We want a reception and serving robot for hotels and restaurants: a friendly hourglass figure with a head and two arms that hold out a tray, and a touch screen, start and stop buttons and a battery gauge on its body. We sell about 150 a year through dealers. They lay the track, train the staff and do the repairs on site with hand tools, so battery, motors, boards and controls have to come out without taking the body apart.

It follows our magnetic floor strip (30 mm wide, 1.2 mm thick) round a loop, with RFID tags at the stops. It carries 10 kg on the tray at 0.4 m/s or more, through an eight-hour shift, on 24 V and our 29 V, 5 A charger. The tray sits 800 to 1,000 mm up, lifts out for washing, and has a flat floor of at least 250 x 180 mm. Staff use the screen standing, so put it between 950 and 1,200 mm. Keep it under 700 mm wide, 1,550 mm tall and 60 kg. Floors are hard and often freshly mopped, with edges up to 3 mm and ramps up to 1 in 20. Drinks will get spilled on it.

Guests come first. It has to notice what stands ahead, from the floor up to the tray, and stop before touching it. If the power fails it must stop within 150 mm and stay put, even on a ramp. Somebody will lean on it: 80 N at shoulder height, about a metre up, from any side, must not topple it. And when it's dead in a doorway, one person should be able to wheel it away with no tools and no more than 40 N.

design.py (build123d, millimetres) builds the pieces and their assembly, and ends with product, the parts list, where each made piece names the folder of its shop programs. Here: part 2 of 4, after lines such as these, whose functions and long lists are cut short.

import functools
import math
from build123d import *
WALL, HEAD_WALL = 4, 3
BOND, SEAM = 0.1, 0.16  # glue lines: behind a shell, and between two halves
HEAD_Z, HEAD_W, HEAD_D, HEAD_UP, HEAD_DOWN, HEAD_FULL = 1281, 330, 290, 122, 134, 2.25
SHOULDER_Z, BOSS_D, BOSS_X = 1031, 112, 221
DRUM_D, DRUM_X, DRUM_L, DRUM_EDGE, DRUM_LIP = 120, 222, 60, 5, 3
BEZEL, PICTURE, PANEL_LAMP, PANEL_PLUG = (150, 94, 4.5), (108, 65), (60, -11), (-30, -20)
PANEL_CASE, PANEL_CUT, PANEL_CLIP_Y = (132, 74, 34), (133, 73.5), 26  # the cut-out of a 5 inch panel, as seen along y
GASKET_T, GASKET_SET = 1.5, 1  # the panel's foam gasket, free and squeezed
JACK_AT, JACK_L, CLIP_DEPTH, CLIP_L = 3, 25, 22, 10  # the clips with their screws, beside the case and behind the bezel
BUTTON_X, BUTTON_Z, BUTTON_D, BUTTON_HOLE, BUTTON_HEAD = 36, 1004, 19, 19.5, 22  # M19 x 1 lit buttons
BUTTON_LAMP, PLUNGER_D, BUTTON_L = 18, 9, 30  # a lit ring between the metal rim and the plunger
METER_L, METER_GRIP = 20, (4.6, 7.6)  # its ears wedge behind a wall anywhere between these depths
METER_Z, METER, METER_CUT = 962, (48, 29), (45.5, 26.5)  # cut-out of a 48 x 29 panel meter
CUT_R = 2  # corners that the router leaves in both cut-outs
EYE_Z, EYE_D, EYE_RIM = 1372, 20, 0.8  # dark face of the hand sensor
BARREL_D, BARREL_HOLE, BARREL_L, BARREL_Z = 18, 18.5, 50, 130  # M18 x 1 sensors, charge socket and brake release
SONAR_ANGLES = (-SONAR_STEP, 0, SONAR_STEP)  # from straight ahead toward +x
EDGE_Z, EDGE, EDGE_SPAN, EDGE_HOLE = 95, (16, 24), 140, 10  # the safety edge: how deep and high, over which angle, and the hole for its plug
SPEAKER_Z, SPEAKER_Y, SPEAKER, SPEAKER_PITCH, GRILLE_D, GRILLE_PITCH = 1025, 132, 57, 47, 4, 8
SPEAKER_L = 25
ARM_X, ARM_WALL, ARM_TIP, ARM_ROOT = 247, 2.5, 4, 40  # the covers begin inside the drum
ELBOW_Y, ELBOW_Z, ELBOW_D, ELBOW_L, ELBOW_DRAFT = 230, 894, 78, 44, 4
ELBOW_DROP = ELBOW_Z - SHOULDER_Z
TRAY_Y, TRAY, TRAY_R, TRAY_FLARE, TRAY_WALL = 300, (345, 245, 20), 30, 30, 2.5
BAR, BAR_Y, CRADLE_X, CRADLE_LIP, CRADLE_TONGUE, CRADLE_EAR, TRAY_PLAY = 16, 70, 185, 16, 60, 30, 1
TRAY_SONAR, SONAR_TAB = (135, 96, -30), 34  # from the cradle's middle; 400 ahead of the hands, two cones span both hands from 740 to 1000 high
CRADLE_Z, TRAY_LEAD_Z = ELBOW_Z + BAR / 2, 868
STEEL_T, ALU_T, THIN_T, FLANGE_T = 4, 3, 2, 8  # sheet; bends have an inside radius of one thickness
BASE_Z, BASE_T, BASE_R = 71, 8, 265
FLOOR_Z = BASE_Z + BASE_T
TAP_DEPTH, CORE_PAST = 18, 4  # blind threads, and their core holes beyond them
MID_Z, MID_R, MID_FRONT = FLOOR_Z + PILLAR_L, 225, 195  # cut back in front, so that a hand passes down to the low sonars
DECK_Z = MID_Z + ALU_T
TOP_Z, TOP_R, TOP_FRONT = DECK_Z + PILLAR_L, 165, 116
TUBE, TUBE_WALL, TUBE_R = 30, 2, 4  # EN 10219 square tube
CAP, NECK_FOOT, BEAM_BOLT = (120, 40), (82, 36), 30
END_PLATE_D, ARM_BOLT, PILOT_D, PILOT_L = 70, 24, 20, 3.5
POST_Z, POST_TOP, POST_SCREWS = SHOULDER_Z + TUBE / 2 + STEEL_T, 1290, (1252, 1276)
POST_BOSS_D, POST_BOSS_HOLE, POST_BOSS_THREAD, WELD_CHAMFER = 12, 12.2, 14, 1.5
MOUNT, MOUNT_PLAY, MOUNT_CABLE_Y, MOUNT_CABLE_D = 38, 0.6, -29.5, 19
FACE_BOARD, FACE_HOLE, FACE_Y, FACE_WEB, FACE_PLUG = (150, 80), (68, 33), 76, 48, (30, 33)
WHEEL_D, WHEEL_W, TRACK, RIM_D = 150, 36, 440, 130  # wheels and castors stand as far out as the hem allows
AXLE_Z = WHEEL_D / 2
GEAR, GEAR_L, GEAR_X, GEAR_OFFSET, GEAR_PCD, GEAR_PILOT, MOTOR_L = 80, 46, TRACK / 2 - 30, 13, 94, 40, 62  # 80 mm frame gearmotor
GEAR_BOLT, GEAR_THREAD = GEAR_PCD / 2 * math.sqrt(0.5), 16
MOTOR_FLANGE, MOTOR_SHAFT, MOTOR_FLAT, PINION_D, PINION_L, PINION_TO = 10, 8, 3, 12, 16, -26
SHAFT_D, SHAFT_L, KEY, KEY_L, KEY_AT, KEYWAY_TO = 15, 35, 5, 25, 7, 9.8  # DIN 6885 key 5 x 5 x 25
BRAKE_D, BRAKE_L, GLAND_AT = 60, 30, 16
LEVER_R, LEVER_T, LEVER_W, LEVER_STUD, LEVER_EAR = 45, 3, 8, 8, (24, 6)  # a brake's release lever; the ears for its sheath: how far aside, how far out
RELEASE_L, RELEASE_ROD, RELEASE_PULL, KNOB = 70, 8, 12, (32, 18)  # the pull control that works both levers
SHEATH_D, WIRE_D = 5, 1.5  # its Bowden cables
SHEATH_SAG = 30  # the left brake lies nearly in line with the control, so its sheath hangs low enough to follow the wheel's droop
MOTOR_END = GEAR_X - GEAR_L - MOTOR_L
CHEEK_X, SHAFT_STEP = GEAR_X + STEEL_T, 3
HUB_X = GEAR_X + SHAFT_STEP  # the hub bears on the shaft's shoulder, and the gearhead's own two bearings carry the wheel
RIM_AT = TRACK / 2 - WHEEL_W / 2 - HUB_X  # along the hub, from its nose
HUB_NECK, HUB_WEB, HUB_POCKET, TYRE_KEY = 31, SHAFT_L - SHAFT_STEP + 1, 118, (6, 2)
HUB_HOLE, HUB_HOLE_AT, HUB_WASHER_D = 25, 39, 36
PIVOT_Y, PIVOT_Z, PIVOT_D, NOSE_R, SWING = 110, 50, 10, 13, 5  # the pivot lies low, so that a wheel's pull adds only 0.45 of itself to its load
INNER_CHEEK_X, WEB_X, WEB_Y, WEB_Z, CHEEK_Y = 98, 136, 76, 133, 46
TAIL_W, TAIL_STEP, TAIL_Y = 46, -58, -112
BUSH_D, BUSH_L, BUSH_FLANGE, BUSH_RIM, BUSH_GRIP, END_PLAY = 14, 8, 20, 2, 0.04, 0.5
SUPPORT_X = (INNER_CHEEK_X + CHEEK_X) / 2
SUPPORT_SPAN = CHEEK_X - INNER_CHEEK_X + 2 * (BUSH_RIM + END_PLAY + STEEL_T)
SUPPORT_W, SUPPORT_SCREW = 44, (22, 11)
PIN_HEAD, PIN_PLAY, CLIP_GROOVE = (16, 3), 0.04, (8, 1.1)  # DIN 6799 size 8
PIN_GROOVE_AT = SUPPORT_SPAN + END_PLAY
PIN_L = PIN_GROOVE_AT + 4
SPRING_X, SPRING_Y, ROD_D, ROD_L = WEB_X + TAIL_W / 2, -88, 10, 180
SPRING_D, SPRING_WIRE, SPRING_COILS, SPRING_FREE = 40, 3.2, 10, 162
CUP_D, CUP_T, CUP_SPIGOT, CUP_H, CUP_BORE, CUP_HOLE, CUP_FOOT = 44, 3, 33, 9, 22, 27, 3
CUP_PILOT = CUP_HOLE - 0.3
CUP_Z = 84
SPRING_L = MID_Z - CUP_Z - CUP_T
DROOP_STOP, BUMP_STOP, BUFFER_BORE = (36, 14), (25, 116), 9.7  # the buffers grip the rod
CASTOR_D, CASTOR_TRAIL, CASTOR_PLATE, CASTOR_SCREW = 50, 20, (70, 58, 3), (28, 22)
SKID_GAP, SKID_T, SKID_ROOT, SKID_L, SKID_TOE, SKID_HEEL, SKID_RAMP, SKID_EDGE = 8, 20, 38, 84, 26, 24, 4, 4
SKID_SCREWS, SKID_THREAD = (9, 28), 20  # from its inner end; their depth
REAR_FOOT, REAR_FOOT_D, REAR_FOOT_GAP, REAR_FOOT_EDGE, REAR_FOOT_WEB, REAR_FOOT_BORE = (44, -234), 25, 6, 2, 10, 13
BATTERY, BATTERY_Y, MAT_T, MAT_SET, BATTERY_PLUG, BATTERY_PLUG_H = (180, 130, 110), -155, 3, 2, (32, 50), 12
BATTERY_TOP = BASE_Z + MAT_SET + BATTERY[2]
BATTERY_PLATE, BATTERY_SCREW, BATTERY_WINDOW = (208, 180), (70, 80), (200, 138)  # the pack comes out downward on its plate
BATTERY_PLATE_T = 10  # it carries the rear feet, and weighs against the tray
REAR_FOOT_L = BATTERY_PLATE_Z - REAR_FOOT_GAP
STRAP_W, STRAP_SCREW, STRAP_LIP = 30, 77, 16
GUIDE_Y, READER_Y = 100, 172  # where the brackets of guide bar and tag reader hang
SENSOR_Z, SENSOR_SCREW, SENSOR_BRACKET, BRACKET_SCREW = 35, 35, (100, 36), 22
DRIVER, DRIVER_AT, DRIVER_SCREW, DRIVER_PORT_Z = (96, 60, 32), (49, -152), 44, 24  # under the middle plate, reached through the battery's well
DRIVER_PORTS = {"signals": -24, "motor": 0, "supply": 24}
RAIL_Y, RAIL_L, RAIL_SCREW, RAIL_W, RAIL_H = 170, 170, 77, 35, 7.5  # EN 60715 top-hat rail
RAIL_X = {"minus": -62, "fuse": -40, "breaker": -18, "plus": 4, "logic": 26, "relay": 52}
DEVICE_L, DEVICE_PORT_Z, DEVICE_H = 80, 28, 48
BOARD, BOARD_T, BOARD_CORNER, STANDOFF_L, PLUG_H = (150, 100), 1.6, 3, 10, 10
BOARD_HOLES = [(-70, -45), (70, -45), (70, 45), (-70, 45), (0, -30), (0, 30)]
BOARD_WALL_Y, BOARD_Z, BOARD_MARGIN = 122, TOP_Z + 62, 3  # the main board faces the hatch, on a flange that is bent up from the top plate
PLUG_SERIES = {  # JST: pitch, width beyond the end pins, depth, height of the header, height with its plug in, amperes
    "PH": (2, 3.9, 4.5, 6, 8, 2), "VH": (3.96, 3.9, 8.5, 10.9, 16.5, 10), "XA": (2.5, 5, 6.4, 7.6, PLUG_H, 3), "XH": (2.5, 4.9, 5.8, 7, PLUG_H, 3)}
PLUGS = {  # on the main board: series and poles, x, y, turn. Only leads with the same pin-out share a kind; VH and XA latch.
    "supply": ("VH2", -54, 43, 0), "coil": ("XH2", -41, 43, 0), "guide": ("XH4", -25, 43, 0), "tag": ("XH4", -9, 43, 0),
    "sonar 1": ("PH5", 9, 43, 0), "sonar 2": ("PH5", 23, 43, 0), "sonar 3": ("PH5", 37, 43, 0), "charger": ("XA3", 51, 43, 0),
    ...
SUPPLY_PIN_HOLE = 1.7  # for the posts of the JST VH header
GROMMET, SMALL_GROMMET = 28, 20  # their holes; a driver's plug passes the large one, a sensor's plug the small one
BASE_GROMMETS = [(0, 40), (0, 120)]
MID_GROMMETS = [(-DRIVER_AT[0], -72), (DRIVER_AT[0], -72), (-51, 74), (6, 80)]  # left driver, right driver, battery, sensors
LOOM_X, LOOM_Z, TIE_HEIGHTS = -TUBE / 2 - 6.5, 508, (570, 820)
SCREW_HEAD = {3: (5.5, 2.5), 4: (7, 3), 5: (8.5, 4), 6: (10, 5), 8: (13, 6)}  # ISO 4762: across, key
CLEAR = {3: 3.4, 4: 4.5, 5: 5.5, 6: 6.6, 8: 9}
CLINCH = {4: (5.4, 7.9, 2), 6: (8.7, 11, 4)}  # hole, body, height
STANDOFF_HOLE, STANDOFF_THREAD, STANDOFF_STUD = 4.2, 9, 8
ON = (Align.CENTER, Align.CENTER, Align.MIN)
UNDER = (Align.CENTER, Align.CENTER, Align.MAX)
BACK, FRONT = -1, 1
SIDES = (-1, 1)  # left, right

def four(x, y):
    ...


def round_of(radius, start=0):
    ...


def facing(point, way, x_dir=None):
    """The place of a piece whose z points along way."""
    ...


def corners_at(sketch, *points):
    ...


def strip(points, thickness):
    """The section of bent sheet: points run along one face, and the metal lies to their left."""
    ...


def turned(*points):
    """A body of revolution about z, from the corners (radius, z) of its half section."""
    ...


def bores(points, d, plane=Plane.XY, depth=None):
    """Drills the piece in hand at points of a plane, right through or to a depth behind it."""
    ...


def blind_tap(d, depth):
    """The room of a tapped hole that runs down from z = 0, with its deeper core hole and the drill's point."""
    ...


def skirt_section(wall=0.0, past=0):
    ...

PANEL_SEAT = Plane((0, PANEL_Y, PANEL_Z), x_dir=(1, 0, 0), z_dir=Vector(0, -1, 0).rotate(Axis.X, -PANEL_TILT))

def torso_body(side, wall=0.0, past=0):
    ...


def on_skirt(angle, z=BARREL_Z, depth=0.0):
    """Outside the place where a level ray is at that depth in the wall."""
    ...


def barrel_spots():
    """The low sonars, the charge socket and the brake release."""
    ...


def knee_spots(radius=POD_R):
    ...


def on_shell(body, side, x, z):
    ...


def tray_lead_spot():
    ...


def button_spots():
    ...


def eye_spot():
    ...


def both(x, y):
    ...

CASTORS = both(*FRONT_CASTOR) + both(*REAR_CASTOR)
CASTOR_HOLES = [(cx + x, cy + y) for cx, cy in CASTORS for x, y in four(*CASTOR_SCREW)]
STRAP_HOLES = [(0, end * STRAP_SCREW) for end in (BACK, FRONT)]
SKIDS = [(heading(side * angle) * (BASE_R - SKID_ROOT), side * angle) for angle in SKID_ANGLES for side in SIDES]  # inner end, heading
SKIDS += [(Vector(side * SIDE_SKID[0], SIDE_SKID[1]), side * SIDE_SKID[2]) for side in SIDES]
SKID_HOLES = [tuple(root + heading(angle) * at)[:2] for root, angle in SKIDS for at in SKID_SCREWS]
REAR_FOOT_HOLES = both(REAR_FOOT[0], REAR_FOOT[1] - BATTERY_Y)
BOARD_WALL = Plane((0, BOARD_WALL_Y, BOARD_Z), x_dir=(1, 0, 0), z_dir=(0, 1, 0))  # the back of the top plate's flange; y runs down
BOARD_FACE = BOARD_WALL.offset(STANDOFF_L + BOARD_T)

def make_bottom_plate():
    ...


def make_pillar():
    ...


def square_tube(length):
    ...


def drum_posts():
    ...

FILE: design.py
def make_neck_foot():
    with BuildPart() as foot:
        with BuildSketch():
            RectangleRounded(*NECK_FOOT, 10)
        extrude(amount=STEEL_T)
        bores(both(BEAM_BOLT, 0), CLEAR[8])
    return foot.part


def make_neck_post():
    with BuildPart() as tube:
        add(square_tube(POST_TOP - POST_Z))
        bores([(0, z - POST_Z) for z in POST_SCREWS], POST_BOSS_HOLE, Plane.XZ)
    return tube.part


def make_post_boss():
    """Welded through the neck post and dressed flush; takes a screw of the head."""
    with BuildPart() as boss:
        Cylinder(POST_BOSS_D / 2, TUBE, align=UNDER)
        chamfer(boss.edges().filter_by(GeomType.CIRCLE), WELD_CHAMFER)
        add(blind_tap(5, POST_BOSS_THREAD), mode=Mode.SUBTRACT)
    return boss.part


def make_face_bracket():
    """A hat section that holds the face board behind the visor; z runs forward from the head mount, y up."""
    high, end = FACE_Y - MOUNT / 2 - THIN_T, FACE_BOARD[0] / 2 + 2
    with BuildPart() as bracket:
        with BuildSketch(Plane.XZ):
            add(strip([(-end, high), (-FACE_WEB, high), (-FACE_WEB, 0), (FACE_WEB, 0), (FACE_WEB, high), (end, high)], THIN_T))
        extrude(amount=FACE_BOARD[1] / 2, both=True)
        bores([(0, z - HEAD_Z) for z in POST_SCREWS], CLEAR[5])
        bores(four(*FACE_HOLE), STANDOFF_HOLE)
    return bracket.part


def make_battery_plate():
    with BuildPart() as plate:
        with BuildSketch():
            RectangleRounded(*BATTERY_PLATE, 20)
        extrude(amount=BATTERY_PLATE_T)
        bores(four(*BATTERY_SCREW), CLEAR[6])
        bores(STRAP_HOLES, 4)  # M4
        bores(REAR_FOOT_HOLES, 6)  # M6
    return plate.part


def make_battery_strap():
    """Presses the pack into its foam mat; legs and lips keep it from shifting."""
    wide, long, top = BATTERY[0] / 2 + 2, BATTERY[1] / 2 + 2, BATTERY_TOP - BASE_Z
    end = STRAP_SCREW + 7
    with BuildPart() as strap:
        with BuildSketch(Plane.YZ):
            add(strip([(-end, 0), (-long, 0), (-long, top), (long, top), (long, 0), (end, 0)], THIN_T))
        extrude(amount=STRAP_W / 2, both=True)
        with BuildSketch(Plane.XZ):
            add(strip([(-wide, top - STRAP_LIP), (-wide, top), (wide, top), (wide, top - STRAP_LIP)], THIN_T))
        extrude(amount=STRAP_W / 2, both=True)
        bores(STRAP_HOLES, CLEAR[4])
    return strap.part


def make_battery_mat():
    with BuildPart() as mat:
        with BuildSketch():
            RectangleRounded(*BATTERY[:2], 6)
        extrude(amount=MAT_T)
    return mat.part


def make_sensor_bracket():
    """Hangs under the bottom plate; the slots set a sensor's height. Aluminium, which leaves the strip's field alone."""
    drop = BASE_Z - SENSOR_Z
    with BuildPart() as bracket:
        with BuildSketch(Plane.YZ):
            add(strip([(0, -drop - 13), (0, 0), (-SENSOR_BRACKET[1], 0)], ALU_T))
        extrude(amount=SENSOR_BRACKET[0] / 2, both=True)
        bores(both(SENSOR_SCREW, -BRACKET_SCREW), CLEAR[6])
        with BuildSketch(Plane.XZ):
            with Locations(*both(SENSOR_SCREW, -drop)):
                SlotCenterToCenter(10, CLEAR[4], rotation=90)
            with Locations((0, -drop)):
                SlotCenterToCenter(6, 12, rotation=90)
        extrude(amount=ALU_T, mode=Mode.SUBTRACT)
    return bracket.part


def board(size, holes):
    with BuildPart() as part:
        with BuildSketch():
            RectangleRounded(*size, BOARD_CORNER)
        extrude(amount=BOARD_T)
        bores(holes, 3.2)
    return part.part


def make_main_board():
    _, x, y, _ = PLUGS["supply"]
    with BuildPart() as part:
        add(board(BOARD, BOARD_HOLES))
        bores([(x + side * PLUG_SERIES["VH"][0] / 2, y) for side in SIDES], SUPPLY_PIN_HOLE)
    return part.part


def make_face_board():
    return board(FACE_BOARD, four(*FACE_HOLE))


# ---------------------------------------------------------------- running gear
GEAR_BOLTS = [(y, AXLE_Z + GEAR_OFFSET + z) for y, z in four(GEAR_BOLT, GEAR_BOLT)]


@functools.cache
def make_right_swing_arm():
    """Sits over the gearmotor, which hangs on its outer cheek. Its noses reach under the bottom plate; the spring stands on its stepped tail."""
    nose, foot, brow, top = PIVOT_Y + NOSE_R, PIVOT_Z - NOSE_R, PIVOT_Z + NOSE_R, WEB_Z + STEEL_T
    with BuildPart() as arm:
        with BuildSketch(Plane.XZ.offset(-nose)):
            add(strip([(CHEEK_X, foot), (CHEEK_X, top), (INNER_CHEEK_X, top), (INNER_CHEEK_X, foot)], STEEL_T))
        extrude(amount=nose + CHEEK_Y)
        with BuildSketch(Plane.YZ) as side:
            Polygon((-CHEEK_Y, foot), (nose, foot), (nose, brow), (WEB_Y, brow), (WEB_Y, top), (-CHEEK_Y, top), align=None)
            fillet(corners_at(side, (nose, foot), (nose, brow)), NOSE_R - 1)
            fillet(corners_at(side, (WEB_Y, brow), (-CHEEK_Y, foot)), 6)
        extrude(amount=CHEEK_X, mode=Mode.INTERSECT)
        with BuildSketch() as relief:
            Polygon((0, TAIL_Y), (WEB_X, TAIL_Y), (WEB_X, CHEEK_Y), (0, CHEEK_Y), align=None)
            fillet(corners_at(relief, (WEB_X, CHEEK_Y)), 25)
        extrude(amount=top, mode=Mode.SUBTRACT)
        with BuildSketch(Plane.YZ.offset(WEB_X)):
            add(strip([(-CHEEK_Y, top), (TAIL_STEP, top), (TAIL_STEP, CUP_Z), (TAIL_Y, CUP_Z)], STEEL_T))
        extrude(amount=TAIL_W, dir=(1, 0, 0))
        bores([(SPRING_X, SPRING_Y)], CUP_HOLE)
        bores([(PIVOT_Y, PIVOT_Z)], BUSH_D, Plane.YZ)  # H7, in line
        bores([(0, AXLE_Z)], GEAR_PILOT + 0.2, Plane.YZ)
        bores(GEAR_BOLTS, CLEAR[6], Plane.YZ)
    return arm.part


def make_left_swing_arm():
    with BuildPart() as arm:
        mirror(make_right_swing_arm(), Plane.YZ)
    return arm.part


def make_pivot_support():
    """Hangs under the bottom plate."""
    end, high = SUPPORT_SPAN / 2, BASE_Z - PIVOT_Z
    with BuildPart() as support:
        with BuildSketch(Plane.XZ):
            add(strip([(-end, high + NOSE_R), (-end, 0), (end, 0), (end, high + NOSE_R)], STEEL_T))
        extrude(amount=SUPPORT_W / 2, both=True)
        fillet(support.edges().filter_by(Axis.X).group_by(Axis.Z)[-1], NOSE_R)
        bores([(0, high)], PIVOT_D, Plane.YZ)  # H7, in line
        bores(four(*SUPPORT_SCREW), CLEAR[6])
    return support.part


def make_pivot_pin():
    shank, groove = (PIVOT_D - PIN_PLAY) / 2, CLIP_GROOVE[0] / 2
    return turned((0, -PIN_L), (shank - 0.8, -PIN_L), (shank, 0.8 - PIN_L), (shank, -PIN_GROOVE_AT - CLIP_GROOVE[1]),
                  (groove, -PIN_GROOVE_AT - CLIP_GROOVE[1]), (groove, -PIN_GROOVE_AT), (shank, -PIN_GROOVE_AT), (shank, 0),
                  (PIN_HEAD[0] / 2, 0), (PIN_HEAD[0] / 2, PIN_HEAD[1]), (0, PIN_HEAD[1]))


def make_spring_seat():
    bore, pilot, spigot = CUP_BORE / 2, CUP_PILOT / 2, CUP_SPIGOT / 2
    return turned((bore, -CUP_FOOT), (pilot - 0.5, -CUP_FOOT), (pilot, 0.5 - CUP_FOOT), (pilot, 0), (CUP_D / 2, 0), (CUP_D / 2, CUP_T),
                  (spigot, CUP_T), (spigot, CUP_H - 1), (spigot - 1, CUP_H), (bore, CUP_H))


def make_spring():
    with BuildPart() as spring:
        Cylinder(SPRING_D / 2, SPRING_L, align=ON)
        Hole(SPRING_D / 2 - SPRING_WIRE)
    return spring.part


def make_wheel_hub():
    """z = 0 is the nose that bears on the shaft's shoulder."""
    rim, neck, outer, middle = RIM_D / 2, HUB_NECK / 2, RIM_AT + WHEEL_W, RIM_AT + WHEEL_W / 2
    key_from, key_to = middle - TYRE_KEY[0] / 2, middle + TYRE_KEY[0] / 2
    with BuildPart() as hub:
        add(turned((SHAFT_D / 2 + 0.5, 0), (neck - 0.5, 0), (neck, 0.5),
                   (neck, RIM_AT), (rim, RIM_AT), (rim, key_from), (rim - TYRE_KEY[1], key_from), (rim - TYRE_KEY[1], key_to), (rim, key_to),
                   (rim, outer), (HUB_POCKET / 2, outer), (HUB_POCKET / 2, HUB_WEB), (SHAFT_D / 2, HUB_WEB), (SHAFT_D / 2, 0.5)))
        bores(round_of(HUB_HOLE_AT, 45), HUB_HOLE)
        Box(KEYWAY_TO, KEY, 100, align=(Align.MIN, Align.CENTER, Align.CENTER), mode=Mode.SUBTRACT)
    return hub.part


def make_tyre():
    """Vulcanised on the hub, and keyed in its groove."""
    middle = RIM_AT + WHEEL_W / 2
    with BuildPart() as tyre:
        with Locations((0, 0, middle)):
            Cylinder(WHEEL_D / 2, WHEEL_W)
            fillet(tyre.edges().filter_by(GeomType.CIRCLE), 6)
            Cylinder(RIM_D / 2, WHEEL_W, mode=Mode.SUBTRACT)
            Cylinder(RIM_D / 2, TYRE_KEY[0])
        Hole(RIM_D / 2 - TYRE_KEY[1])
    return tyre.part


def make_hub_washer():
    """Keeps a wheel on its shaft, or a droop stop on its rod."""
    with BuildPart() as washer:
        Cylinder(HUB_WASHER_D / 2, STEEL_T, align=ON)
        Hole(CLEAR[6] / 2)
    return washer.part


def make_skid():
    """Hangs from the bottom plate, and reaches out under the hem; x runs outward and y up from the floor."""
    instep, ankle = SKID_GAP + SKID_TOE, BASE_Z - SKID_THREAD - CORE_PAST
    edge = [(SKID_HEEL, SKID_GAP), (SKID_L - SKID_RAMP, SKID_GAP), (SKID_L, SKID_GAP + SKID_RAMP), (SKID_L, instep - SKID_TOE / 2), (SKID_ROOT, instep)]
    with BuildPart() as skid:
        with BuildSketch() as side:
            Polygon((0, BASE_Z), (0, ankle), *edge, (SKID_ROOT, BASE_Z), align=None)
            fillet(corners_at(side, *edge), SKID_EDGE)
        extrude(amount=SKID_T)
        with Locations(*[facing((x, BASE_Z, SKID_T / 2), (0, 1, 0)) for x in SKID_SCREWS]):
            add(blind_tap(6, SKID_THREAD), mode=Mode.SUBTRACT)
    return skid.part


def make_rear_foot():
    """Hangs from the battery plate; z = 0 is its sole."""
    with BuildPart() as foot:
        Cylinder(REAR_FOOT_D / 2, REAR_FOOT_L, align=ON)
        chamfer(foot.faces().sort_by(Axis.Z)[0].edges(), REAR_FOOT_EDGE)
        Hole(CLEAR[6] / 2)
        Cylinder(REAR_FOOT_BORE / 2, REAR_FOOT_L - REAR_FOOT_WEB, align=ON, mode=Mode.SUBTRACT)
    return foot.part


# ---------------------------------------------------------------- bought parts
def socket_screw(d, length, head):
    with BuildPart() as screw:
        add(turned((0, -length), (0.4 * d, -length), (d / 2, 0.1 * d - length), (d / 2, 0), *head, (0, head[-1][1])))
        with BuildSketch(Plane.XY.offset(head[-1][1])):
            RegularPolygon(SCREW_HEAD[d][1] * 0.4, 6, major_radius=False)
        extrude(amount=-head[-1][1] / 2, mode=Mode.SUBTRACT)
    return screw.part


@functools.cache
def cap_screw(d, length):
    r = SCREW_HEAD[d][0] / 2
    return socket_screw(d, length, [(r, 0), (r, 0.9 * d), (0.9 * r, d)])


@functools.cache
def button_screw(d, length):
    r = 0.95 * d
    return socket_screw(d, length, [(r, 0), (r, 0.08 * d), (0.8 * r, 0.35 * d), (0.45 * r, 0.55 * d)])


def ring(outer, bore, z0, z1):
    return turned((bore / 2, z0), (outer / 2, z0), (outer / 2, z1), (bore / 2, z1))


def dowel(d, length):
    with BuildPart() as pin:
        Cylinder(d / 2, length, align=ON)
        chamfer(pin.edges().filter_by(GeomType.CIRCLE), d / 10)
    return pin.part


def standoff(length, stud=0):
    """M4, 7 across flats: tapped right through, or tapped at the top with a stud below."""
    with BuildPart() as part:
        with BuildSketch():
            RegularPolygon(3.5, 6, major_radius=False)
        extrude(amount=length)
        bores([(0, 0)], 4, Plane.XY.offset(length), STANDOFF_THREAD if stud else length)
        if stud:
            Cylinder(2, stud, align=UNDER)
    return part.part


def insert(d, length):
    return ring(d + 1, d, -length, 0)


def clinch_nut(d):
    hole, body, high = CLINCH[d]
    return turned((d / 2, -0.9), (hole / 2, -0.9), (hole / 2, 0), (body / 2, 0), (body / 2, high), (d / 2, high))


def panel_nut(d):
    with BuildPart() as nut:
        with BuildSketch():
            RegularPolygon(d / 2 + 2.5, 6, major_radius=False)
            Circle(d / 2, mode=Mode.SUBTRACT)
        extrude(amount=-4)
    return nut.part


def grommet(hole, plate):
    r, bore = hole / 2, hole / 2 - 2.2
    return turned((bore + 1, -2.5), (r - 0.3, -2.5), (r + 1, 0), (r, 0), (r, plate), (r + 3.5, plate), (r + 3, plate + 2.5),
                  (bore + 1, plate + 2.5), (bore, plate + 1.5), (bore, -1.5))


def pan_screw(*shank):
    with BuildPart() as screw:
        add(turned(*shank, (2.8, 0), (2.8, 1.4), (1.8, 2.4), (0, 2.4)))
        with Locations(Pos(0, 0, 2.4), Pos(0, 0, 2.4) * Rot(0, 0, 90)):
            Box(3, 0.7, 1.5, align=UNDER, mode=Mode.SUBTRACT)
    return screw.part


def make_speaker_screw():
    return pan_screw((0, -9.5), (0.3, -9.5), (1.45, -7.2), (1.45, 0))


def make_jack_screw():
    return pan_screw((0, -JACK_L), (1.2, -JACK_L), (1.5, 0.3 - JACK_L), (1.5, 0))


def make_pin_clip():
    with BuildPart() as clip:
        add(ring(16, CLIP_GROOVE[0], 0, 1))
        with BuildSketch():
            Polygon((0, -3.2), (9, -4.5), (9, 4.5), (0, 3.2), align=None)
        extrude(amount=1, mode=Mode.SUBTRACT)
    return clip.part


def make_pivot_bush():
    return turned((PIVOT_D / 2 + 0.01, BUSH_RIM - BUSH_L), (BUSH_D / 2 - 0.5, BUSH_RIM - BUSH_L), ((BUSH_D + BUSH_GRIP) / 2, BUSH_RIM - BUSH_L + 1),
                  ((BUSH_D + BUSH_GRIP) / 2, 0), (BUSH_FLANGE / 2, 0), (BUSH_FLANGE / 2, BUSH_RIM), (PIVOT_D / 2 + 0.01, BUSH_RIM))


def make_bump_stop():
    d, length = BUMP_STOP
    return turned((BUFFER_BORE / 2, -length), (d / 2, -length), (d / 2, -10), (CUP_SPIGOT / 2, -7), (CUP_SPIGOT / 2, 0), (BUFFER_BORE / 2, 0))


# z = 0 is the gearhead's face. The gearhead stands about the output shaft, and x points to the motor's axis; motor, brake and input pinion stand about that axis.
def make_gearhead():
    with BuildPart() as case:
        with BuildSketch():
            with Locations((GEAR_OFFSET, 0)):
                RectangleRounded(GEAR, GEAR, 7)
        extrude(amount=-GEAR_L)
        Cylinder(GEAR_PILOT / 2, 2, align=ON)
        add(turned((0, 2), (16, 2), (16, 1), (10.05, 1), (10.05, -6), (12.1, -6), (12.1, -12), (6.8, -12), (6.8, -40.5), (0, -40.5)), mode=Mode.SUBTRACT)
        bores([(GEAR_OFFSET, 0)], PINION_D + 0.8, Plane.XY.offset(PINION_TO + 0.1), PINION_L + 0.2)
        bores([(GEAR_OFFSET, 0)], MOTOR_SHAFT + 1, Plane.XY.offset(PINION_TO), GEAR_L)
        for z in (0, GEAR_THREAD - GEAR_L):
            bores([(GEAR_OFFSET + x, y) for x, y in four(GEAR_BOLT, GEAR_BOLT)], 6, Plane.XY.offset(z), GEAR_THREAD)
    return case.part


def make_motor():
    with BuildPart() as case:
        with BuildSketch(Plane.XY.offset(-GEAR_L)):
            RectangleRounded(GEAR, GEAR, 7)
        extrude(amount=-MOTOR_FLANGE)
        with Locations((0, 0, -GEAR_L)):
            Cylinder(GEAR / 2 - 2, MOTOR_L, align=UNDER)
        fillet(case.faces().sort_by(Axis.Z)[0].edges(), 4)
        with Locations((GEAR / 2, 0, GLAND_AT - GEAR_L - MOTOR_L)):
            Cylinder(7, 10, rotation=(0, 90, 0))  # cable gland
        bores([(0, 0)], 42, Plane.XY.offset(-GEAR_L - MOTOR_FLANGE), 42.2)
        bores([(0, 0)], MOTOR_SHAFT + 0.06, Plane.XY.offset(-GEAR_L), MOTOR_L)
        bores(four(GEAR_BOLT, GEAR_BOLT), CLEAR[6])
    return case.part


BRAKE_BACK = Plane.XY.offset(-GEAR_L - MOTOR_L - BRAKE_L)
LEVER_PLAY = 0.1
WIRE_AT = LEVER_PLAY + LEVER_T / 2  # behind the brake


def make_motor_brake():
    """On the motor's rear shaft: springs shut it, and its coil or its lever opens it. It has an ear for the lever's cable on either side."""
    end, (aside, out), stud = Plane.XY.offset(-GEAR_L - MOTOR_L), LEVER_EAR, LEVER_T + 2 * LEVER_PLAY
    with BuildPart() as brake:
        with Locations(end):
            Cylinder(BRAKE_D / 2, BRAKE_L, align=UNDER)
        with Locations(end * Pos(BRAKE_D / 2, 0, -BRAKE_L / 2)):
            Cylinder(4, 8, rotation=(0, 90, 0))  # cable gland
        with Locations(BRAKE_BACK):
            Box(LEVER_R + 5, 2 * aside + 4, 2, align=(Align.MIN, Align.CENTER, Align.MIN))
            Cylinder(LEVER_STUD / 2, stud, align=UNDER)
            with Locations((0, 0, -stud)):
                Cylinder(LEVER_STUD / 2 + 3, 2, align=UNDER)
            with Locations((LEVER_R, -aside), (LEVER_R, aside)):
                Box(10, 4, out, align=UNDER)
        bores([(LEVER_R, BRAKE_BACK.origin.Z - WIRE_AT)], WIRE_D + 1, Plane.XZ)
        bores([(0, 0)], MOTOR_SHAFT + 0.06, end, BRAKE_L - 3)
    return brake.part


def make_brake_lever():
    """Turned either way, its cam lifts the brake's armature; the brake's springs turn it back."""
    with BuildPart() as lever:
        with BuildSketch(BRAKE_BACK.offset(-LEVER_PLAY)):
            SlotCenterPoint((LEVER_R / 2, 0), (LEVER_R, 0), LEVER_W)
            Circle(1.5 * LEVER_STUD)
            Circle((LEVER_STUD + LEVER_PLAY) / 2, mode=Mode.SUBTRACT)
        extrude(amount=-LEVER_T)
    return lever.part


def make_motor_rotor():
    back, front, r = 4 - GEAR_L - MOTOR_L, -GEAR_L - MOTOR_FLANGE - 0.1, MOTOR_SHAFT / 2
    with BuildPart() as rotor:
        add(turned((0, back - BRAKE_L), (r, back - BRAKE_L), (r, back + 5.9), (20.5, back + 5.9), (20.5, front), (r, front), (r, PINION_TO), (0, PINION_TO)))
        with Locations((MOTOR_FLAT, 0, PINION_TO - PINION_L)):
            Box(r, MOTOR_SHAFT, PINION_L, align=(Align.MIN, Align.CENTER, Align.MIN), mode=Mode.SUBTRACT)
    return rotor.part


def make_input_pinion():
    """The gearhead's first wheel; its bore takes the flat of the motor's shaft."""
    with BuildPart() as pinion:
        with Locations((0, 0, PINION_TO)):
            Cylinder(PINION_D / 2, PINION_L, align=UNDER)
        add(make_motor_rotor(), mode=Mode.SUBTRACT)
    return pinion.part


def key_shape():
    with BuildPart() as key:
        with BuildSketch(Plane.YZ.offset(SHAFT_D / 2 - 3)):
            with Locations((0, KEY_AT + KEY_L / 2)):
                SlotOverall(KEY_L, KEY, rotation=90)
        extrude(amount=KEY)
    return key.part

def make_output_shaft():
    r, step = SHAFT_D / 2 - 0.005, SHAFT_STEP
    with BuildPart() as shaft:
        add(turned((0, -40), (6.5, -40), (6.5, -11.95), (12, -11.95), (12, -6.05), (10, -6.05), (10, step), (r, step), (r, SHAFT_L - 0.5), (r - 0.5, SHAFT_L), (0, SHAFT_L)))
        add(key_shape(), mode=Mode.SUBTRACT)
        bores([(0, 0)], 6, Plane.XY.offset(SHAFT_L), 14)
    return shaft.part


# A castor's parts stand about its swivel, on the floor; the wheel trails toward -y.
RACE_Z = BASE_Z - CASTOR_PLATE[2] - 8


def make_castor_plate():
    with BuildPart() as plate:
        with BuildSketch(Plane.XY.offset(BASE_Z)):
            RectangleRounded(*CASTOR_PLATE[:2], 7)
        extrude(amount=-CASTOR_PLATE[2])
        with Locations((0, 0, RACE_Z)):
            Cylinder(22, 8, align=ON)
        add(turned((0, RACE_Z), (6.05, RACE_Z), (6.05, RACE_Z + 4), (9.1, RACE_Z + 4), (9.1, RACE_Z + 7.1), (0, RACE_Z + 7.1)), mode=Mode.SUBTRACT)
        bores(four(*CASTOR_SCREW), CLEAR[6])
    return plate.part


def make_castor_fork():
    axle, crown = CASTOR_D / 2, RACE_Z - 0.05
    with BuildPart() as fork:
        with BuildSketch(Plane.YZ) as side:
            Polygon((-CASTOR_TRAIL - 9, axle - 9), (-CASTOR_TRAIL + 5, axle - 9), (15, crown - 8), (15, crown), (-15, crown), (-CASTOR_TRAIL - 9, axle + 10), align=None)
            fillet(side.vertices().group_by(Axis.Y)[0], 7)
        extrude(amount=14, both=True)
        Box(23, 100, crown - 3, align=ON, mode=Mode.SUBTRACT)
        add(turned((0, crown - 3), (22, crown - 3), (22, crown), (6, crown), (6, RACE_Z + 4.05), (9, RACE_Z + 4.05), (9, RACE_Z + 7), (0, RACE_Z + 7)))
        with Locations((0, -CASTOR_TRAIL, axle)):
            Cylinder(4, 33, rotation=(0, 90, 0))
    return fork.part


def make_castor_wheel():
    with BuildPart() as wheel:
        Cylinder(CASTOR_D / 2, 22.6)
        fillet(wheel.edges().filter_by(GeomType.CIRCLE), 4)
        Hole(4.03)
    return wheel.part


def make_battery():
    with BuildPart() as pack:
        with BuildSketch():
            RectangleRounded(*BATTERY[:2], 6)
        extrude(amount=BATTERY[2])
        with Locations(*[(x, y, BATTERY[2]) for x, y in both(*BATTERY_PLUG)]):
            Box(18, 10, BATTERY_PLUG_H, align=ON)  # keyed plugs: load, charge
    return pack.part


def floor_sensor(wide, long):
    """A potted case whose back has two tapped holes and the lead."""
    with BuildPart() as case:
        Box(wide, long, 20, align=(Align.CENTER, Align.MIN, Align.CENTER))
        fillet(case.edges().filter_by(Axis.Y), 3)
        bores(both(SENSOR_SCREW, 0), 4, Plane.XZ, 10)
    return case.part


def make_motor_driver():
    wide, long, high = DRIVER
    with BuildPart() as driver:
        Box(wide, long, 2, align=ON)
        Box(wide - 18, long, high, align=ON)
        with Locations((0, 0, high)):
            with GridLocations(7, 0, 10, 1):
                Box(4, long, 4, align=UNDER, mode=Mode.SUBTRACT)  # cooling ribs
        with Locations(*[(x, long / 2, DRIVER_PORT_Z) for x in DRIVER_PORTS.values()]):
            Box(20, 12, 8)  # keyed plugs; the motor's has its Hall sensors and its brake too
        bores(both(DRIVER_SCREW, 0), CLEAR[4])
    return driver.part


def make_rail():
    with BuildPart() as rail:
        with BuildSketch(Plane.YZ):
            Polygon((-13.5, 0), (13.5, 0), (13.5, RAIL_H - 1), (RAIL_W / 2, RAIL_H - 1), (RAIL_W / 2, RAIL_H), (12.5, RAIL_H), (12.5, 1),
                    (-12.5, 1), (-12.5, RAIL_H), (-RAIL_W / 2, RAIL_H), (-RAIL_W / 2, RAIL_H - 1), (-13.5, RAIL_H - 1), align=None)
        extrude(amount=RAIL_L / 2, both=True)
        bores(both(RAIL_SCREW, 0), CLEAR[4])
    return rail.part


def rail_device(wide, nose=0, lever=False):
    """A DIN 43880 case that snaps over the rail's flanges; z = 0 is the rail's back."""
    edge = RAIL_W / 2 + 0.05
    with BuildPart() as device:
        with BuildSketch(Plane.YZ):
            Polygon((-DEVICE_L / 2, 3), (-edge - 1, 3), (0.7 - edge, RAIL_H - 1.4), (0.7 - edge, RAIL_H - 1.05), (-edge, RAIL_H - 1.05), (-edge, RAIL_H), (0, RAIL_H),
                    (0, DEVICE_H + nose), (-22.5, DEVICE_H + nose), (-22.5 - (nose == 0), DEVICE_H), (-DEVICE_L / 2, DEVICE_H), align=None)
            mirror(about=Plane.YZ)
        extrude(amount=wide / 2, both=True)
        if lever:
            with Locations((0, 6, DEVICE_H + nose)):
                Box(wide - 6, 6, 8, align=ON)
    return device.part


def plug_sizes(kind):
    """Its poles, and the sizes of its series."""
    return int(kind[2:]), *PLUG_SERIES[kind[:2]]


def plug_height(name):
    return plug_sizes(PLUGS[name][0])[-2]


def board_plug(kind):
    """A keyed JST header with its plug in."""
    poles, pitch, ends, deep, header, high, _ = plug_sizes(kind)
    wide = pitch * (poles - 1) + ends
    with BuildPart() as plug:
        Box(wide, deep, header, align=ON)
        Box(wide - 1.6, deep - 1.8, high, align=ON)
    return plug.part


def make_touch_panel():
    with BuildPart() as panel:
        with BuildSketch():
            RectangleRounded(*BEZEL[:2], 3)
        extrude(amount=BEZEL[2])
        chamfer(panel.faces().sort_by(Axis.Z)[-1].edges(), 1)
        with BuildSketch():
            RectangleRounded(*PANEL_CASE[:2], 4)
        extrude(amount=-PANEL_CASE[2])
        with Locations((0, 0, BEZEL[2])):
            Box(*PICTURE, 3, align=UNDER, mode=Mode.SUBTRACT)
        chamfer(panel.faces().sort_by(Axis.Z)[-1].inner_wires()[0].edges(), 1.5)
        bores([PANEL_LAMP], 3, Plane.XY.offset(BEZEL[2]), 2)
        with Locations(*[(x, y, -CLIP_DEPTH) for x, y in four(PANEL_CASE[0] / 2, PANEL_CLIP_Y)]):
            Box(5, 8, 4, mode=Mode.SUBTRACT)
        with Locations(*[(x, y, 2 - CLIP_DEPTH) for x, y in four(PANEL_CASE[0] / 2, PANEL_CLIP_Y - 8.5)]):
            Box(5, 9, PANEL_CASE[2], align=UNDER, mode=Mode.SUBTRACT)  # L-shaped slots for the clips
        with Locations((*PANEL_PLUG, -PANEL_CASE[2])):
            Box(24, 10, PLUG_H, align=UNDER)  # keyed plug: 24 V and RS-232
    return panel.part


def make_panel_gasket():
    with BuildPart() as gasket:
        with BuildSketch():
            RectangleRounded(BEZEL[0] - 3, BEZEL[1] - 3, 3)
            RectangleRounded(*PANEL_CASE[:2], 4, mode=Mode.SUBTRACT)
        extrude(amount=-GASKET_T)
    return gasket.part


def make_panel_glass():
    with BuildPart() as glass:
        Box(*PICTURE, 1.2, align=ON)
    return glass.part


def make_panel_lamp():
    return turned((0, -2), (1.5, -2), (1.5, 0.2), (1, 0.6), (0, 0.6))


def make_panel_clip():
    """Hooks into the panel's side; its jack screw presses on the shell from inside."""
    with BuildPart() as clip:
        with Locations((0, 0, -CLIP_DEPTH)):
            Box(2 * JACK_AT + 1, 12, CLIP_L, align=(Align.MIN, Align.CENTER, Align.CENTER))
            Box(2.4, 8, 4, align=(Align.MAX, Align.CENTER, Align.CENTER))
        bores([(JACK_AT, 0)], 3)
    return clip.part


def make_button():
    r, head, lamp, plunger = BUTTON_D / 2, BUTTON_HEAD / 2, BUTTON_LAMP / 2, PLUNGER_D / 2
    with BuildPart() as button:
        add(turned((0, -BUTTON_L), (r, -BUTTON_L), (r, 0), (head, 0), (head, 1), (head - 1.5, 2.2), (lamp, 2.2), (lamp, 0.8), (plunger, 0.8), (plunger, -5), (0, -5)))
        with Locations(*down([(0, 0)], -BUTTON_L)):
            add(board_plug("XH4"))
    return button.part


def make_button_lamp():
    return ring(BUTTON_LAMP, PLUNGER_D, 0.8, 1.8)


def make_button_plunger():
    r = PLUNGER_D / 2
    return turned((0, -5), (r, -5), (r, 1.8), (r - 0.5, 2.2), (0, 2.2))


METER_WINDOW = (30, 20)


def make_meter():
    wide, high = METER_CUT[0] - 0.4, METER_CUT[1] - 0.4
    with BuildPart() as meter:
        Box(*METER, 2.5, align=ON)
        with BuildSketch():
            RectangleRounded(wide, high, CUT_R)
        extrude(amount=-METER_L)
        with BuildSketch(Plane.XZ):  # two sprung ears with sloping shoulders
            Polygon((0, -16), (wide / 2, -16), (wide / 2 + 1, -METER_GRIP[1]), (wide / 2 + 0.3, -METER_GRIP[0]), (0, -METER_GRIP[0]), align=None)
            mirror(about=Plane.YZ)
        extrude(amount=4, both=True)
        with Locations((0, 0, 2.5)):
            Box(*METER_WINDOW, 1, align=UNDER, mode=Mode.SUBTRACT)
        with Locations(*down([(0, 0)], -METER_L)):
            add(board_plug(PLUGS["meter"][0]))
    return meter.part


def make_meter_window():
    with BuildPart() as window:
        Box(*METER_WINDOW, 0.8, align=ON)
    return window.part


def barrel(*head):
    """An M18 x 1 barrel with a plug at its tail; head is the outline of what stands outside the wall."""
    r = BARREL_D / 2
    return turned((0, -BARREL_L), (6, -BARREL_L), (6, 14 - BARREL_L), (r, 14 - BARREL_L), (r, 0), *head, (0, head[-1][1]))


def collared_barrel(nose):
    return barrel((12, 0), (12, 2.5), (8, 2.5), (8, nose))


RELEASE_YOKE = (13, 4)  # on the rod's end; both wires hook into it
RELEASE_END = 3 - RELEASE_L


def make_release_body():
    """An M18 x 1 barrel, with both sheaths and the lead of its switch at its tail."""
    r, rod, room = BARREL_D / 2, RELEASE_ROD / 2 + 0.05, RELEASE_YOKE[0] / 2 + 0.05
    stop = RELEASE_END + RELEASE_YOKE[1] + RELEASE_PULL
    with BuildPart() as body:
        add(turned((0, -RELEASE_L), (r - 1, -RELEASE_L), (r - 1, 14 - BARREL_L), (r, 14 - BARREL_L), (r, 0), (12, 0), (12, 2.5),
                   (rod, 2.5), (rod, stop), (room, stop), (room, RELEASE_END), (0, RELEASE_END)))
        bores(both(SHEATH_D / 2 + 0.5, 0), WIRE_D + 1, Plane.XY.offset(RELEASE_END), RELEASE_L)
    return body.part


def make_release_knob():
    """Pulled out, it latches; the button in its face lets it back."""
    (d, high), rod, yoke = KNOB, RELEASE_ROD / 2, RELEASE_YOKE[0] / 2
    neck = RELEASE_END + RELEASE_YOKE[1]
    with BuildPart() as knob:
        add(turned((0, RELEASE_END), (yoke, RELEASE_END), (yoke, neck), (rod, neck), (rod, 4), (6, 4), (6, high - 9), (d / 2, high - 6), (d / 2, high),
                   (5, high), (5, high + 1.5), (0, high + 1.5)))
        fillet(knob.edges().filter_by(GeomType.CIRCLE).group_by(SortBy.RADIUS)[-1], 2)
    return knob.part


def make_safety_edge():
    """A hollow rubber strip round the front of the skirt; its chain of contacts opens at a touch"""
    deep, high = EDGE
    with BuildPart() as edge:
        with BuildSketch(Plane.XZ.rotated((0, 0, 90 - EDGE_SPAN / 2))):
            with Locations((on_skirt(0, EDGE_Z).origin.Y, EDGE_Z)):
                SlotOverall(2 * deep, high)
            add(skirt_section(-BOND), mode=Mode.SUBTRACT)
        revolve(axis=Axis.Z, revolution_arc=EDGE_SPAN)
    return edge.part


def make_hand_sensor():
    """Its own flat face lies in the open, on the back of the head."""
    return barrel((EYE_D / 2, 0), (EYE_D / 2, EYE_RIM / 2), (EYE_D / 2 - EYE_RIM / 2, EYE_RIM))


def make_speaker():
    with BuildPart() as speaker:
        with BuildSketch():
            RectangleRounded(SPEAKER, SPEAKER, 5)
        extrude(amount=2)
        add(turned((0, 2), (25, 2), (16, 14), (18, 14), (18, SPEAKER_L), (0, SPEAKER_L)))
        with Locations((0, 0, SPEAKER_L)):
            add(board_plug(PLUGS["speaker"][0]))
        add(turned((0, 0), (24, 0), (8, 9), (0, 7)), mode=Mode.SUBTRACT)
        bores(four(SPEAKER_PITCH / 2, SPEAKER_PITCH / 2), 3.2)
    return speaker.part


def make_cable_tie():
    """Round the mast and the loom beside it."""
    with BuildPart() as tie:
        for grow, mode in ((1.2, Mode.ADD), (0, Mode.SUBTRACT)):
            with BuildSketch() as outline:
                reach = TUBE / 2 + grow
                Polygon((reach, -reach), (reach, reach), (-reach, reach), (-reach - 14, 8 + grow), (-reach - 14, -8 - grow), (-reach, -reach), align=None)
                fillet(outline.vertices(), TUBE_R + grow)
            extrude(amount=4.8, mode=mode)
        with Locations((TUBE / 2 + 1, 0, 0)):
            Box(6, 7, 4.8, align=(Align.MIN, Align.CENTER, Align.MIN))
    return tie.part


def fold(rows):
    """A roll of cloth along x, through (x, y, z, half depth, half height)."""
    with BuildPart() as roll:
        for x, y, z, deep, high in rows:
            with BuildSketch(Plane.YZ.offset(x)):
                with Locations((y, z)):
                    Ellipse(deep, high)
        loft()
    return roll.part


def make_scarf():
    """Tied round the neck, with its knot and ends on the back; z = 0 is the top of the torso."""
    with BuildPart() as scarf:
        with Locations((0, 0, 10.5)):
            Torus(76, 6.5)
        scale(by=(1.15, 0.88, 1), about=(0, 0, 0))
        add(fold([(-112, -32, 12, 3, 1.5), (-90, -48, 12, 12, 6), (-60, -66, 9, 15, 8), (-25, -77, 7, 12, 7), (8, -80, 7, 6, 4)]))
        add(fold([(-114, -36, 20, 2, 1), (-98, -44, 20, 11, 5), (-76, -54, 19, 15, 7), (-52, -64, 16, 12, 6), (-30, -73, 10, 5, 2.5)]))
        add(fold([(34, -78, 10, 7, 6), (60, -68, 14, 15, 12), (88, -52, 16, 16, 12), (106, -40, 15, 12, 11), (117, -33, 11, 4, 4)]))
        with Locations((14, -80, 9)):
            Sphere(9.5)
        with Locations((38, -80, 14)):
            Sphere(14.5)
        with Locations((25, -79, 9)):
            Cylinder(6, 20, rotation=(0, 90, 0))
    return scarf.part


# ---------------------------------------------------------------- places
def up(points, z):
    return [Pos(x, y, z) for x, y in points]


def down(points, z):
    return [Pos(x, y, z) * Rot(180, 0, 0) for x, y in points]


def axle(side, x):
    """On the wheels' axis, z outward and x up."""
    return facing((side * x, 0, AXLE_Z), (side, 0, 0), (0, 0, 1))


def outward(x, points):
    """On both sides of the robot at points (y, z), with z outward."""
    return [facing((side * x, y, z), (side, 0, 0), (0, 0, 1)) for side in SIDES for y, z in points]


def shoulders(x, places=(Pos(),)):
    """Places about both shoulders' axes, with z outward and x along the upper arm."""
    return [facing((side * x, 0, SHOULDER_Z), (side, 0, 0), (0, ELBOW_Y, ELBOW_DROP)) * place for side in SIDES for place in places]


def upright(x, y, z):
    """A flat piece that stands in the seam's plane."""
    return Pos(x, y, z) * Rot(90, 0, 0)


def plugs_of(kind):
    return [name for name, plug in PLUGS.items() if plug[0] == kind]


def plug_places(kind):
    return [BOARD_FACE * Pos(*PLUGS[name][1:3]) * Rot(0, 0, PLUGS[name][3]) for name in plugs_of(kind)]


def face_place(y):
    return facing((0, y, HEAD_Z), (0, 1, 0), (-1, 0, 0))


def meter_place():
    return facing((0, on_shell(torso_body, BACK, 0, METER_Z + METER_CUT[1] / 2).origin.Y, METER_Z), (0, -1, 0), (1, 0, 0))


def tray_sonar_spots():
    x, y, z = TRAY_SONAR
    return [Plane((side * x, TRAY_Y + y, CRADLE_Z + z), x_dir=(-1, 0, 0), z_dir=(0, 1, 0)) for side in SIDES]


FACE_BOARD_Y = FACE_Y - THIN_T + STANDOFF_L
NUT_BEHIND, SOCKET_NUT, EYE_NUT = WALL + 0.6, WALL + 0.33, HEAD_WALL + 0.8  # a nut bears with its corners on the hollow side of a shell
SPEAKER_PLACE = facing((0, SPEAKER_Y, SPEAKER_Z), (0, -1, 0), (1, 0, 0))


# ---------------------------------------------------------------- cables
def cable(d, colour, *corners, start="chassis", end="chassis"):
    """Runs through the corners, each rounded to a radius of about six diameters where there is room; its ends may lie on bodies that move."""
    line = [Vector(c) for c in corners]
    runs = [b - a for a, b in zip(line, line[1:])]
    room = [run.length / (1.05 if k in (0, len(runs) - 1) else 2.1) for k, run in enumerate(runs)]
    through = [(line[0], runs[0])]
    for k, (before, after) in enumerate(zip(runs, runs[1:])):
        reach = min(room[k], room[k + 1], 6 * d * math.tan(math.radians(before.get_angle(after)) / 2) + d)
        through += [(line[k + 1] - before.normalized() * reach, before), (line[k + 1] + after.normalized() * reach, after)]
    through.append((line[-1], runs[-1]))
    apart = [p for p, q in zip(through, through[1:-1]) if p is through[0] or (p[0] - q[0]).length > d] + through[-2 + ((through[-2][0] - line[-1]).length < d):]
    plain = lambda v: [round(c, 2) for c in v]
    return {"d": d, "finish": f"{colour} rubber",
            "through": [[{0: start, len(apart) - 1: end}.get(k, "chassis"), plain(at), plain(way.normalized())] for k, (at, way) in enumerate(apart)]}


def in_bundle(k, x, y, z):
    """The place of a cable in a bundle: one in the middle, six round it, and the rest in their grooves."""
    radius, angle = (4.2 * (k > 0), 60 * k) if k < 7 else (7.3, 60 * k - 90)
    return Vector(x, y, z) + Vector(0, radius, 0).rotate(Axis.Z, angle)


def from_plug(name, z, out=18):
    """Out of a plug of the main board, and round the board's nearest edge to a height, so that its face stays free."""
    _, x, y, turn = PLUGS[name]
    plug, bend = (BOARD_FACE.from_local_coords((x, y, high)) for high in (plug_height(name), PLUG_H + out))
    if not turn:
        return [plug, bend, Vector(x, bend.Y, z)]
    beside = math.copysign(BOARD[0] / 2 + 20, x)
    return [plug, bend, Vector(beside, bend.Y, bend.Z), Vector(beside, BOARD_WALL_Y + 8, z)]


def into(place, depth, lead=30):
    """The last stretch of a cable, into the tail of a unit."""
    return [place.offset(-depth - lead).origin, place.offset(-depth).origin]


def loom(k, name, top, *rest):
    """From the main board back to the mast, and up its side."""
    z = LOOM_Z if not PLUGS[name][3] else BOARD_Z - PLUGS[name][2] + 10
    return cable(4, "grey", *from_plug(name, z, 15), in_bundle(k, 2.5 * LOOM_X, 40, LOOM_Z), in_bundle(k, LOOM_X, 0, LOOM_Z + 20),
                 in_bundle(k, LOOM_X, 0, top), *rest)


def down_lead(k, name, over, under, *rest):
    """From the main board down through the middle plate; it turns at the heights over and under."""
    return cable(4, "black", *from_plug(name, over), in_bundle(k, *MID_GROMMETS[3], over), in_bundle(k, *MID_GROMMETS[3], under), *rest)


def port(name, end, out=0):
    """The terminal in an end of a device on the rail."""
    return Vector(RAIL_X[name], RAIL_Y + end * (DEVICE_L / 2 + out), DECK_Z + DEVICE_PORT_Z)


def top_port(name, end, z, x=0):
    return [(RAIL_X[name] + x, RAIL_Y + end * 31, DECK_Z + DEVICE_H), (RAIL_X[name] + x, RAIL_Y + end * 31, z)]


def jumper(first, second, end):
    return cable(3.5, "red", port(first, end), port(first, end, 16), port(second, end, 16), port(second, end))


def driver_port(side, name, x=0):
    """Both drivers hang the same way round, with their plugs ahead."""
    return Vector(side * DRIVER_AT[0] + DRIVER_PORTS[name] + x, DRIVER_AT[1] + DRIVER[1] / 2 + 6, MID_Z - DRIVER_PORT_Z)


def to_driver(side, name, x, z):
    """From a height above the middle plate down through a grommet, and back into a driver's plug."""
    plug = driver_port(side, name, x)
    hole = Vector(*MID_GROMMETS[side > 0]) + (DRIVER_PORTS[name] / 4 + x, 0, 0)
    return [hole + (0, 0, z), hole + (0, 0, plug.Z), plug + (0, 12, 0), plug]


def driver_supply(side, name, colour, x, z):
    lane = side * (86 + x)
    return cable(3, colour, *top_port(name, BACK, z, 3 * side), (lane, 70, z), (lane, -40, z), *to_driver(side, "supply", side * x, z))


def from_battery(side, x=0):
    """From a plug of the pack into a loop between the motors, which lets the pack down until the plug can be pulled."""
    y, z = BATTERY_Y + BATTERY_PLUG[1] + 5, BATTERY_TOP + BATTERY_PLUG_H / 2
    plug, loop = side * BATTERY_PLUG[0] + x, side * 20 + x
    return [(plug, y, z), (plug, -45, z), (loop, -30, 110), (loop, 25, 110)]


def battery_lead(name, colour, x):
    hole = Vector(*MID_GROMMETS[2]) + (x, 0, 0)
    return cable(3.5, colour, *from_battery(-1, x), hole + (0, 0, 190), hole + (0, 0, DECK_Z + DEVICE_PORT_Z), port(name, BACK, 13), port(name, BACK))


def motor_cables(side, body):
    """Motor and brake leads rise in a bow that follows the swing arm, and share the driver's middle plug."""
    leads = []
    for d, x, reach, bow, lane in ((6, MOTOR_END + GLAND_AT, GEAR / 2 + 5, 28, 3), (3, MOTOR_END - BRAKE_L / 2, BRAKE_D / 2 + 4, 18, -3)):
        gland, plug = Vector(side * x, 0, AXLE_Z + GEAR_OFFSET + reach), driver_port(side, "motor", side * lane)
        leads.append(cable(d, "black", gland, gland + (0, 0, 25), (gland.X, bow, 180), (plug.X, bow, 190), (plug.X, -72, 190), plug + (0, 16, 0), plug, start=body))
    return leads


def tray_lead(k, name, side, sonar):
    """Out of the torso under the tray, and through a drip loop to an upper sonar."""
    hole = tray_lead_spot().shift_origin(tray_lead_spot().origin + (side * 2.5, 0, 0))
    return loom(k, name, TRAY_LEAD_Z + 10, (side * 3 - 22, 45, TRAY_LEAD_Z + 10), hole.offset(-60).origin, hole.offset(35).origin,
                (side * 70, 240, TRAY_LEAD_Z - 12), *into(sonar, BARREL_L, 40))


def release_cables(side, name, release):
    """The sheath from a brake's ear to the pull control, with a bow for the swing arm, and the wire in it from lever to knob."""
    x, z = side * (MOTOR_END - BRAKE_L - WIRE_AT), AXLE_Z + GEAR_OFFSET + LEVER_R
    tail = release.shift_origin(release.from_local_coords((-side * (SHEATH_D / 2 + 0.5), 0)))
    across = [(x, 75, z), tail.offset(-RELEASE_L - 70).origin]
    sagging = [(x, 48, z), (x, 108, z - SHEATH_SAG), tail.offset(-RELEASE_L - 24).origin]
    sheath = cable(SHEATH_D, "black", (x, LEVER_EAR[0] + 2, z), *(across if side > 0 else sagging), tail.offset(-RELEASE_L).origin, start=f"{name} swing arm")
    first, *between, last = sheath["through"]
    lever, knob = ([round(c, 2) for c in end] for end in ((x, LEVER_W / 2, z), tail.offset(RELEASE_END).origin))
    return [sheath, {"d": WIRE_D, "finish": "steel", "through": [[f"{name} brake lever", lever, first[2]], *between, ["release knob", knob, last[2]]]}]


def harness():
    neck = lambda x: [(x, MOUNT_CABLE_Y - 6, 980), (x, MOUNT_CABLE_Y, 1060), (x, MOUNT_CABLE_Y, 1185)]
    (socket, release), (green, red) = barrel_spots()[-2:], button_spots()
    face_plug = Vector(-FACE_PLUG[0], FACE_BOARD_Y - PLUG_H, HEAD_Z - FACE_PLUG[1])
    floor_lead = lambda hole, y: [(*hole, 130), (*hole, SENSOR_Z + 26), (0, hole[1] + 28, SENSOR_Z), (0, y, SENSOR_Z)]
    return [
        battery_lead("fuse", "red", 3), battery_lead("minus", "black", -3),
        jumper("fuse", "breaker", FRONT), jumper("breaker", "plus", BACK), jumper("plus", "relay", FRONT),
        *[driver_supply(side, "relay", "red", 2.5, 322) for side in SIDES],
        *[driver_supply(side, "minus", "black", -2.5, 315) for side in SIDES],
        cable(3, "red", *top_port("plus", FRONT, 295), *top_port("logic", FRONT, 295)[::-1]),
        *[cable(2, colour, *top_port(name, end, z), *[Vector(p) + (side * PLUG_SERIES["VH"][0] / 2, 0, 0) for p in from_plug("supply", z)[::-1]])
          for name, end, colour, side, z in (("logic", BACK, "red", -1, 346), ("minus", FRONT, "black", 1, 360))],
        cable(3, "grey", *from_plug("coil", 372, 26), *top_port("relay", FRONT, 372)[::-1]),
        *motor_cables(-1, "left swing arm"), *motor_cables(1, "right swing arm"),
        *[cable(4, "grey", *from_plug(name, z), (60, 110, z), *to_driver(side, "signals", 0, z))
          for side, name, z in zip(SIDES, ("left drive", "right drive"), (362, 367))],
        down_lead(2, "guide", 366, 195, *floor_lead(BASE_GROMMETS[0], GUIDE_Y)),
        down_lead(0, "tag", 361, 165, *floor_lead(BASE_GROMMETS[1], READER_Y)),
        *[down_lead(k, f"sonar {n}", over, 195, *into(on_skirt(angle), BARREL_L, 40))
          for n, (k, over, angle) in enumerate(zip((1, 6, 5), (356, 351, 361), SONAR_ANGLES), 1)],
        *[cable(4, "black", *from_plug(f"sonar {n}", LOOM_Z + 5, 15), (place.origin.X / 2, 80, LOOM_Z + 5), *into(place, BARREL_L, 40))
          for n, place in enumerate(knee_spots(), 6)],
        down_lead(7, "edge", 340, 180, (20, 190, 150), *into(on_skirt(0, EDGE_Z), -BOND, 80)),
        down_lead(3, "release", 335, 205, *into(release.shift_origin(release.origin + release.y_dir * 5), RELEASE_L, 40)),
        *release_cables(-1, "left", release), *release_cables(1, "right", release),
        down_lead(4, "charger", 356, 195, *into(socket.shift_origin(socket.origin + socket.y_dir * 2.5), BARREL_L)),
        cable(5, "black", *from_battery(1), (40, 70, 165), *into(socket.shift_origin(socket.origin - socket.y_dir * 2.5), BARREL_L, 40)),
        loom(2, "power", 880, *into(green, BUTTON_L + PLUG_H, 45)), loom(4, "stop", 860, (-18, -32, 905), *into(red, BUTTON_L + PLUG_H, 45)),
        loom(3, "meter", 835, (-21, -45, 880), *into(Plane(meter_place()), METER_L + plug_height("meter"), 40)),
        loom(1, "panel", 900, *into(PANEL_SEAT.shift_origin(PANEL_SEAT.from_local_coords(PANEL_PLUG)), PANEL_CASE[2] + PLUG_H - GASKET_SET, 35)),
        loom(6, "speaker", 985, (-40, 45, 985), (-60, 55, 895), (-15, 70, 895),  # its loop lets the chest cover come away to be unplugged
             *into(Plane(SPEAKER_PLACE * Rot(180, 0, 0)), SPEAKER_L + plug_height("speaker"), 30)),
        *[tray_lead(k, f"sonar {n}", side, sonar) for k, n, side, sonar in zip((8, 7), (4, 5), SIDES, tray_sonar_spots())],
        loom(0, "face", 890, (-24, -22, 935), *neck(-2.5), (-32, -26, 1215), (-32, 45, 1215), face_plug - (0, 29, 0), face_plug),
        loom(5, "hand", 885, (-18, -24, 925), *neck(2.5), (2.5, -40, 1240), *into(eye_spot(), BARREL_L)),
    ]


if __name__ == "__main__":
    pillar, gearhead, motor, rotor, shaft = make_pillar(), make_gearhead(), make_motor(), make_motor_rotor(), make_output_shaft()
    castors, barrel_nut = up(CASTORS, 0), panel_nut(BARREL_D)
    gears, hubs = [axle(side, GEAR_X) for side in SIDES], [axle(side, HUB_X) for side in SIDES]
    rods, pivot = both(SPRING_X, SPRING_Y), [(PIVOT_Y, PIVOT_Z)]
    barrels = [place.offset(-0.12) for place in barrel_spots()]
    buttons = [place.offset(-0.1) for place in button_spots()]
    arms = [facing((side * ARM_X, 0, SHOULDER_Z), (1, 0, 0), (0, ELBOW_Y, ELBOW_DROP)) for side in SIDES]
    on_arms = lambda places: [arm * place for arm in arms for place in places]
    drum_screws = [plane.offset((DRUM_D - END_PLATE_D) / 2).location for plane in drum_posts()]
    panel = PANEL_SEAT.offset(GASKET_SET)
    clips = [panel * Pos(x, y, 0) * Rot(0, 0, 180 * (x < 0)) for x, y in four(PANEL_CASE[0] / 2, PANEL_CLIP_Y)]
    bar_ends = [(TRAY_Y + side * BAR_Y, ELBOW_Z) for side in SIDES]
    top_z, support_x = TOP_Z + ALU_T, SUPPORT_X + SUPPORT_SPAN / 2
    board_posts = [BOARD_WALL * p for p in up(BOARD_HOLES, 0)] + [face_place(FACE_Y - THIN_T) * p for p in up(four(*FACE_HOLE), 0)]
    each = lambda places, piece: [place * piece for place in places]
    assembly = Compound(children=[
        Pos(0, 0, BASE_Z) * make_bottom_plate(),  # Bottom plate-1
        *each(up(BASE_GROMMETS, BASE_Z), grommet(SMALL_GROMMET, BASE_T)),  # Small grommet
        *each(castors, make_castor_plate()),  # Castor plate
        *each(castors, make_castor_fork()),  # Castor fork
        *each([c * Pos(0, -CASTOR_TRAIL, CASTOR_D / 2) * Rot(0, 90, 0) for c in castors], make_castor_wheel()),  # Castor wheel
        *each(down(CASTOR_HOLES, BASE_Z - CASTOR_PLATE[2]), cap_screw(6, 10)),  # Castor screw
        *each([Pos(root) * Rot(0, 0, 90 - angle) * upright(0, SKID_T / 2, 0) for root, angle in SKIDS], make_skid()),  # Skid
        *each(up(SKID_HOLES, FLOOR_Z), cap_screw(6, 25)),  # Skid screw
        *each(down(both(SUPPORT_X, PIVOT_Y), BASE_Z), make_pivot_support()),  # Pivot support
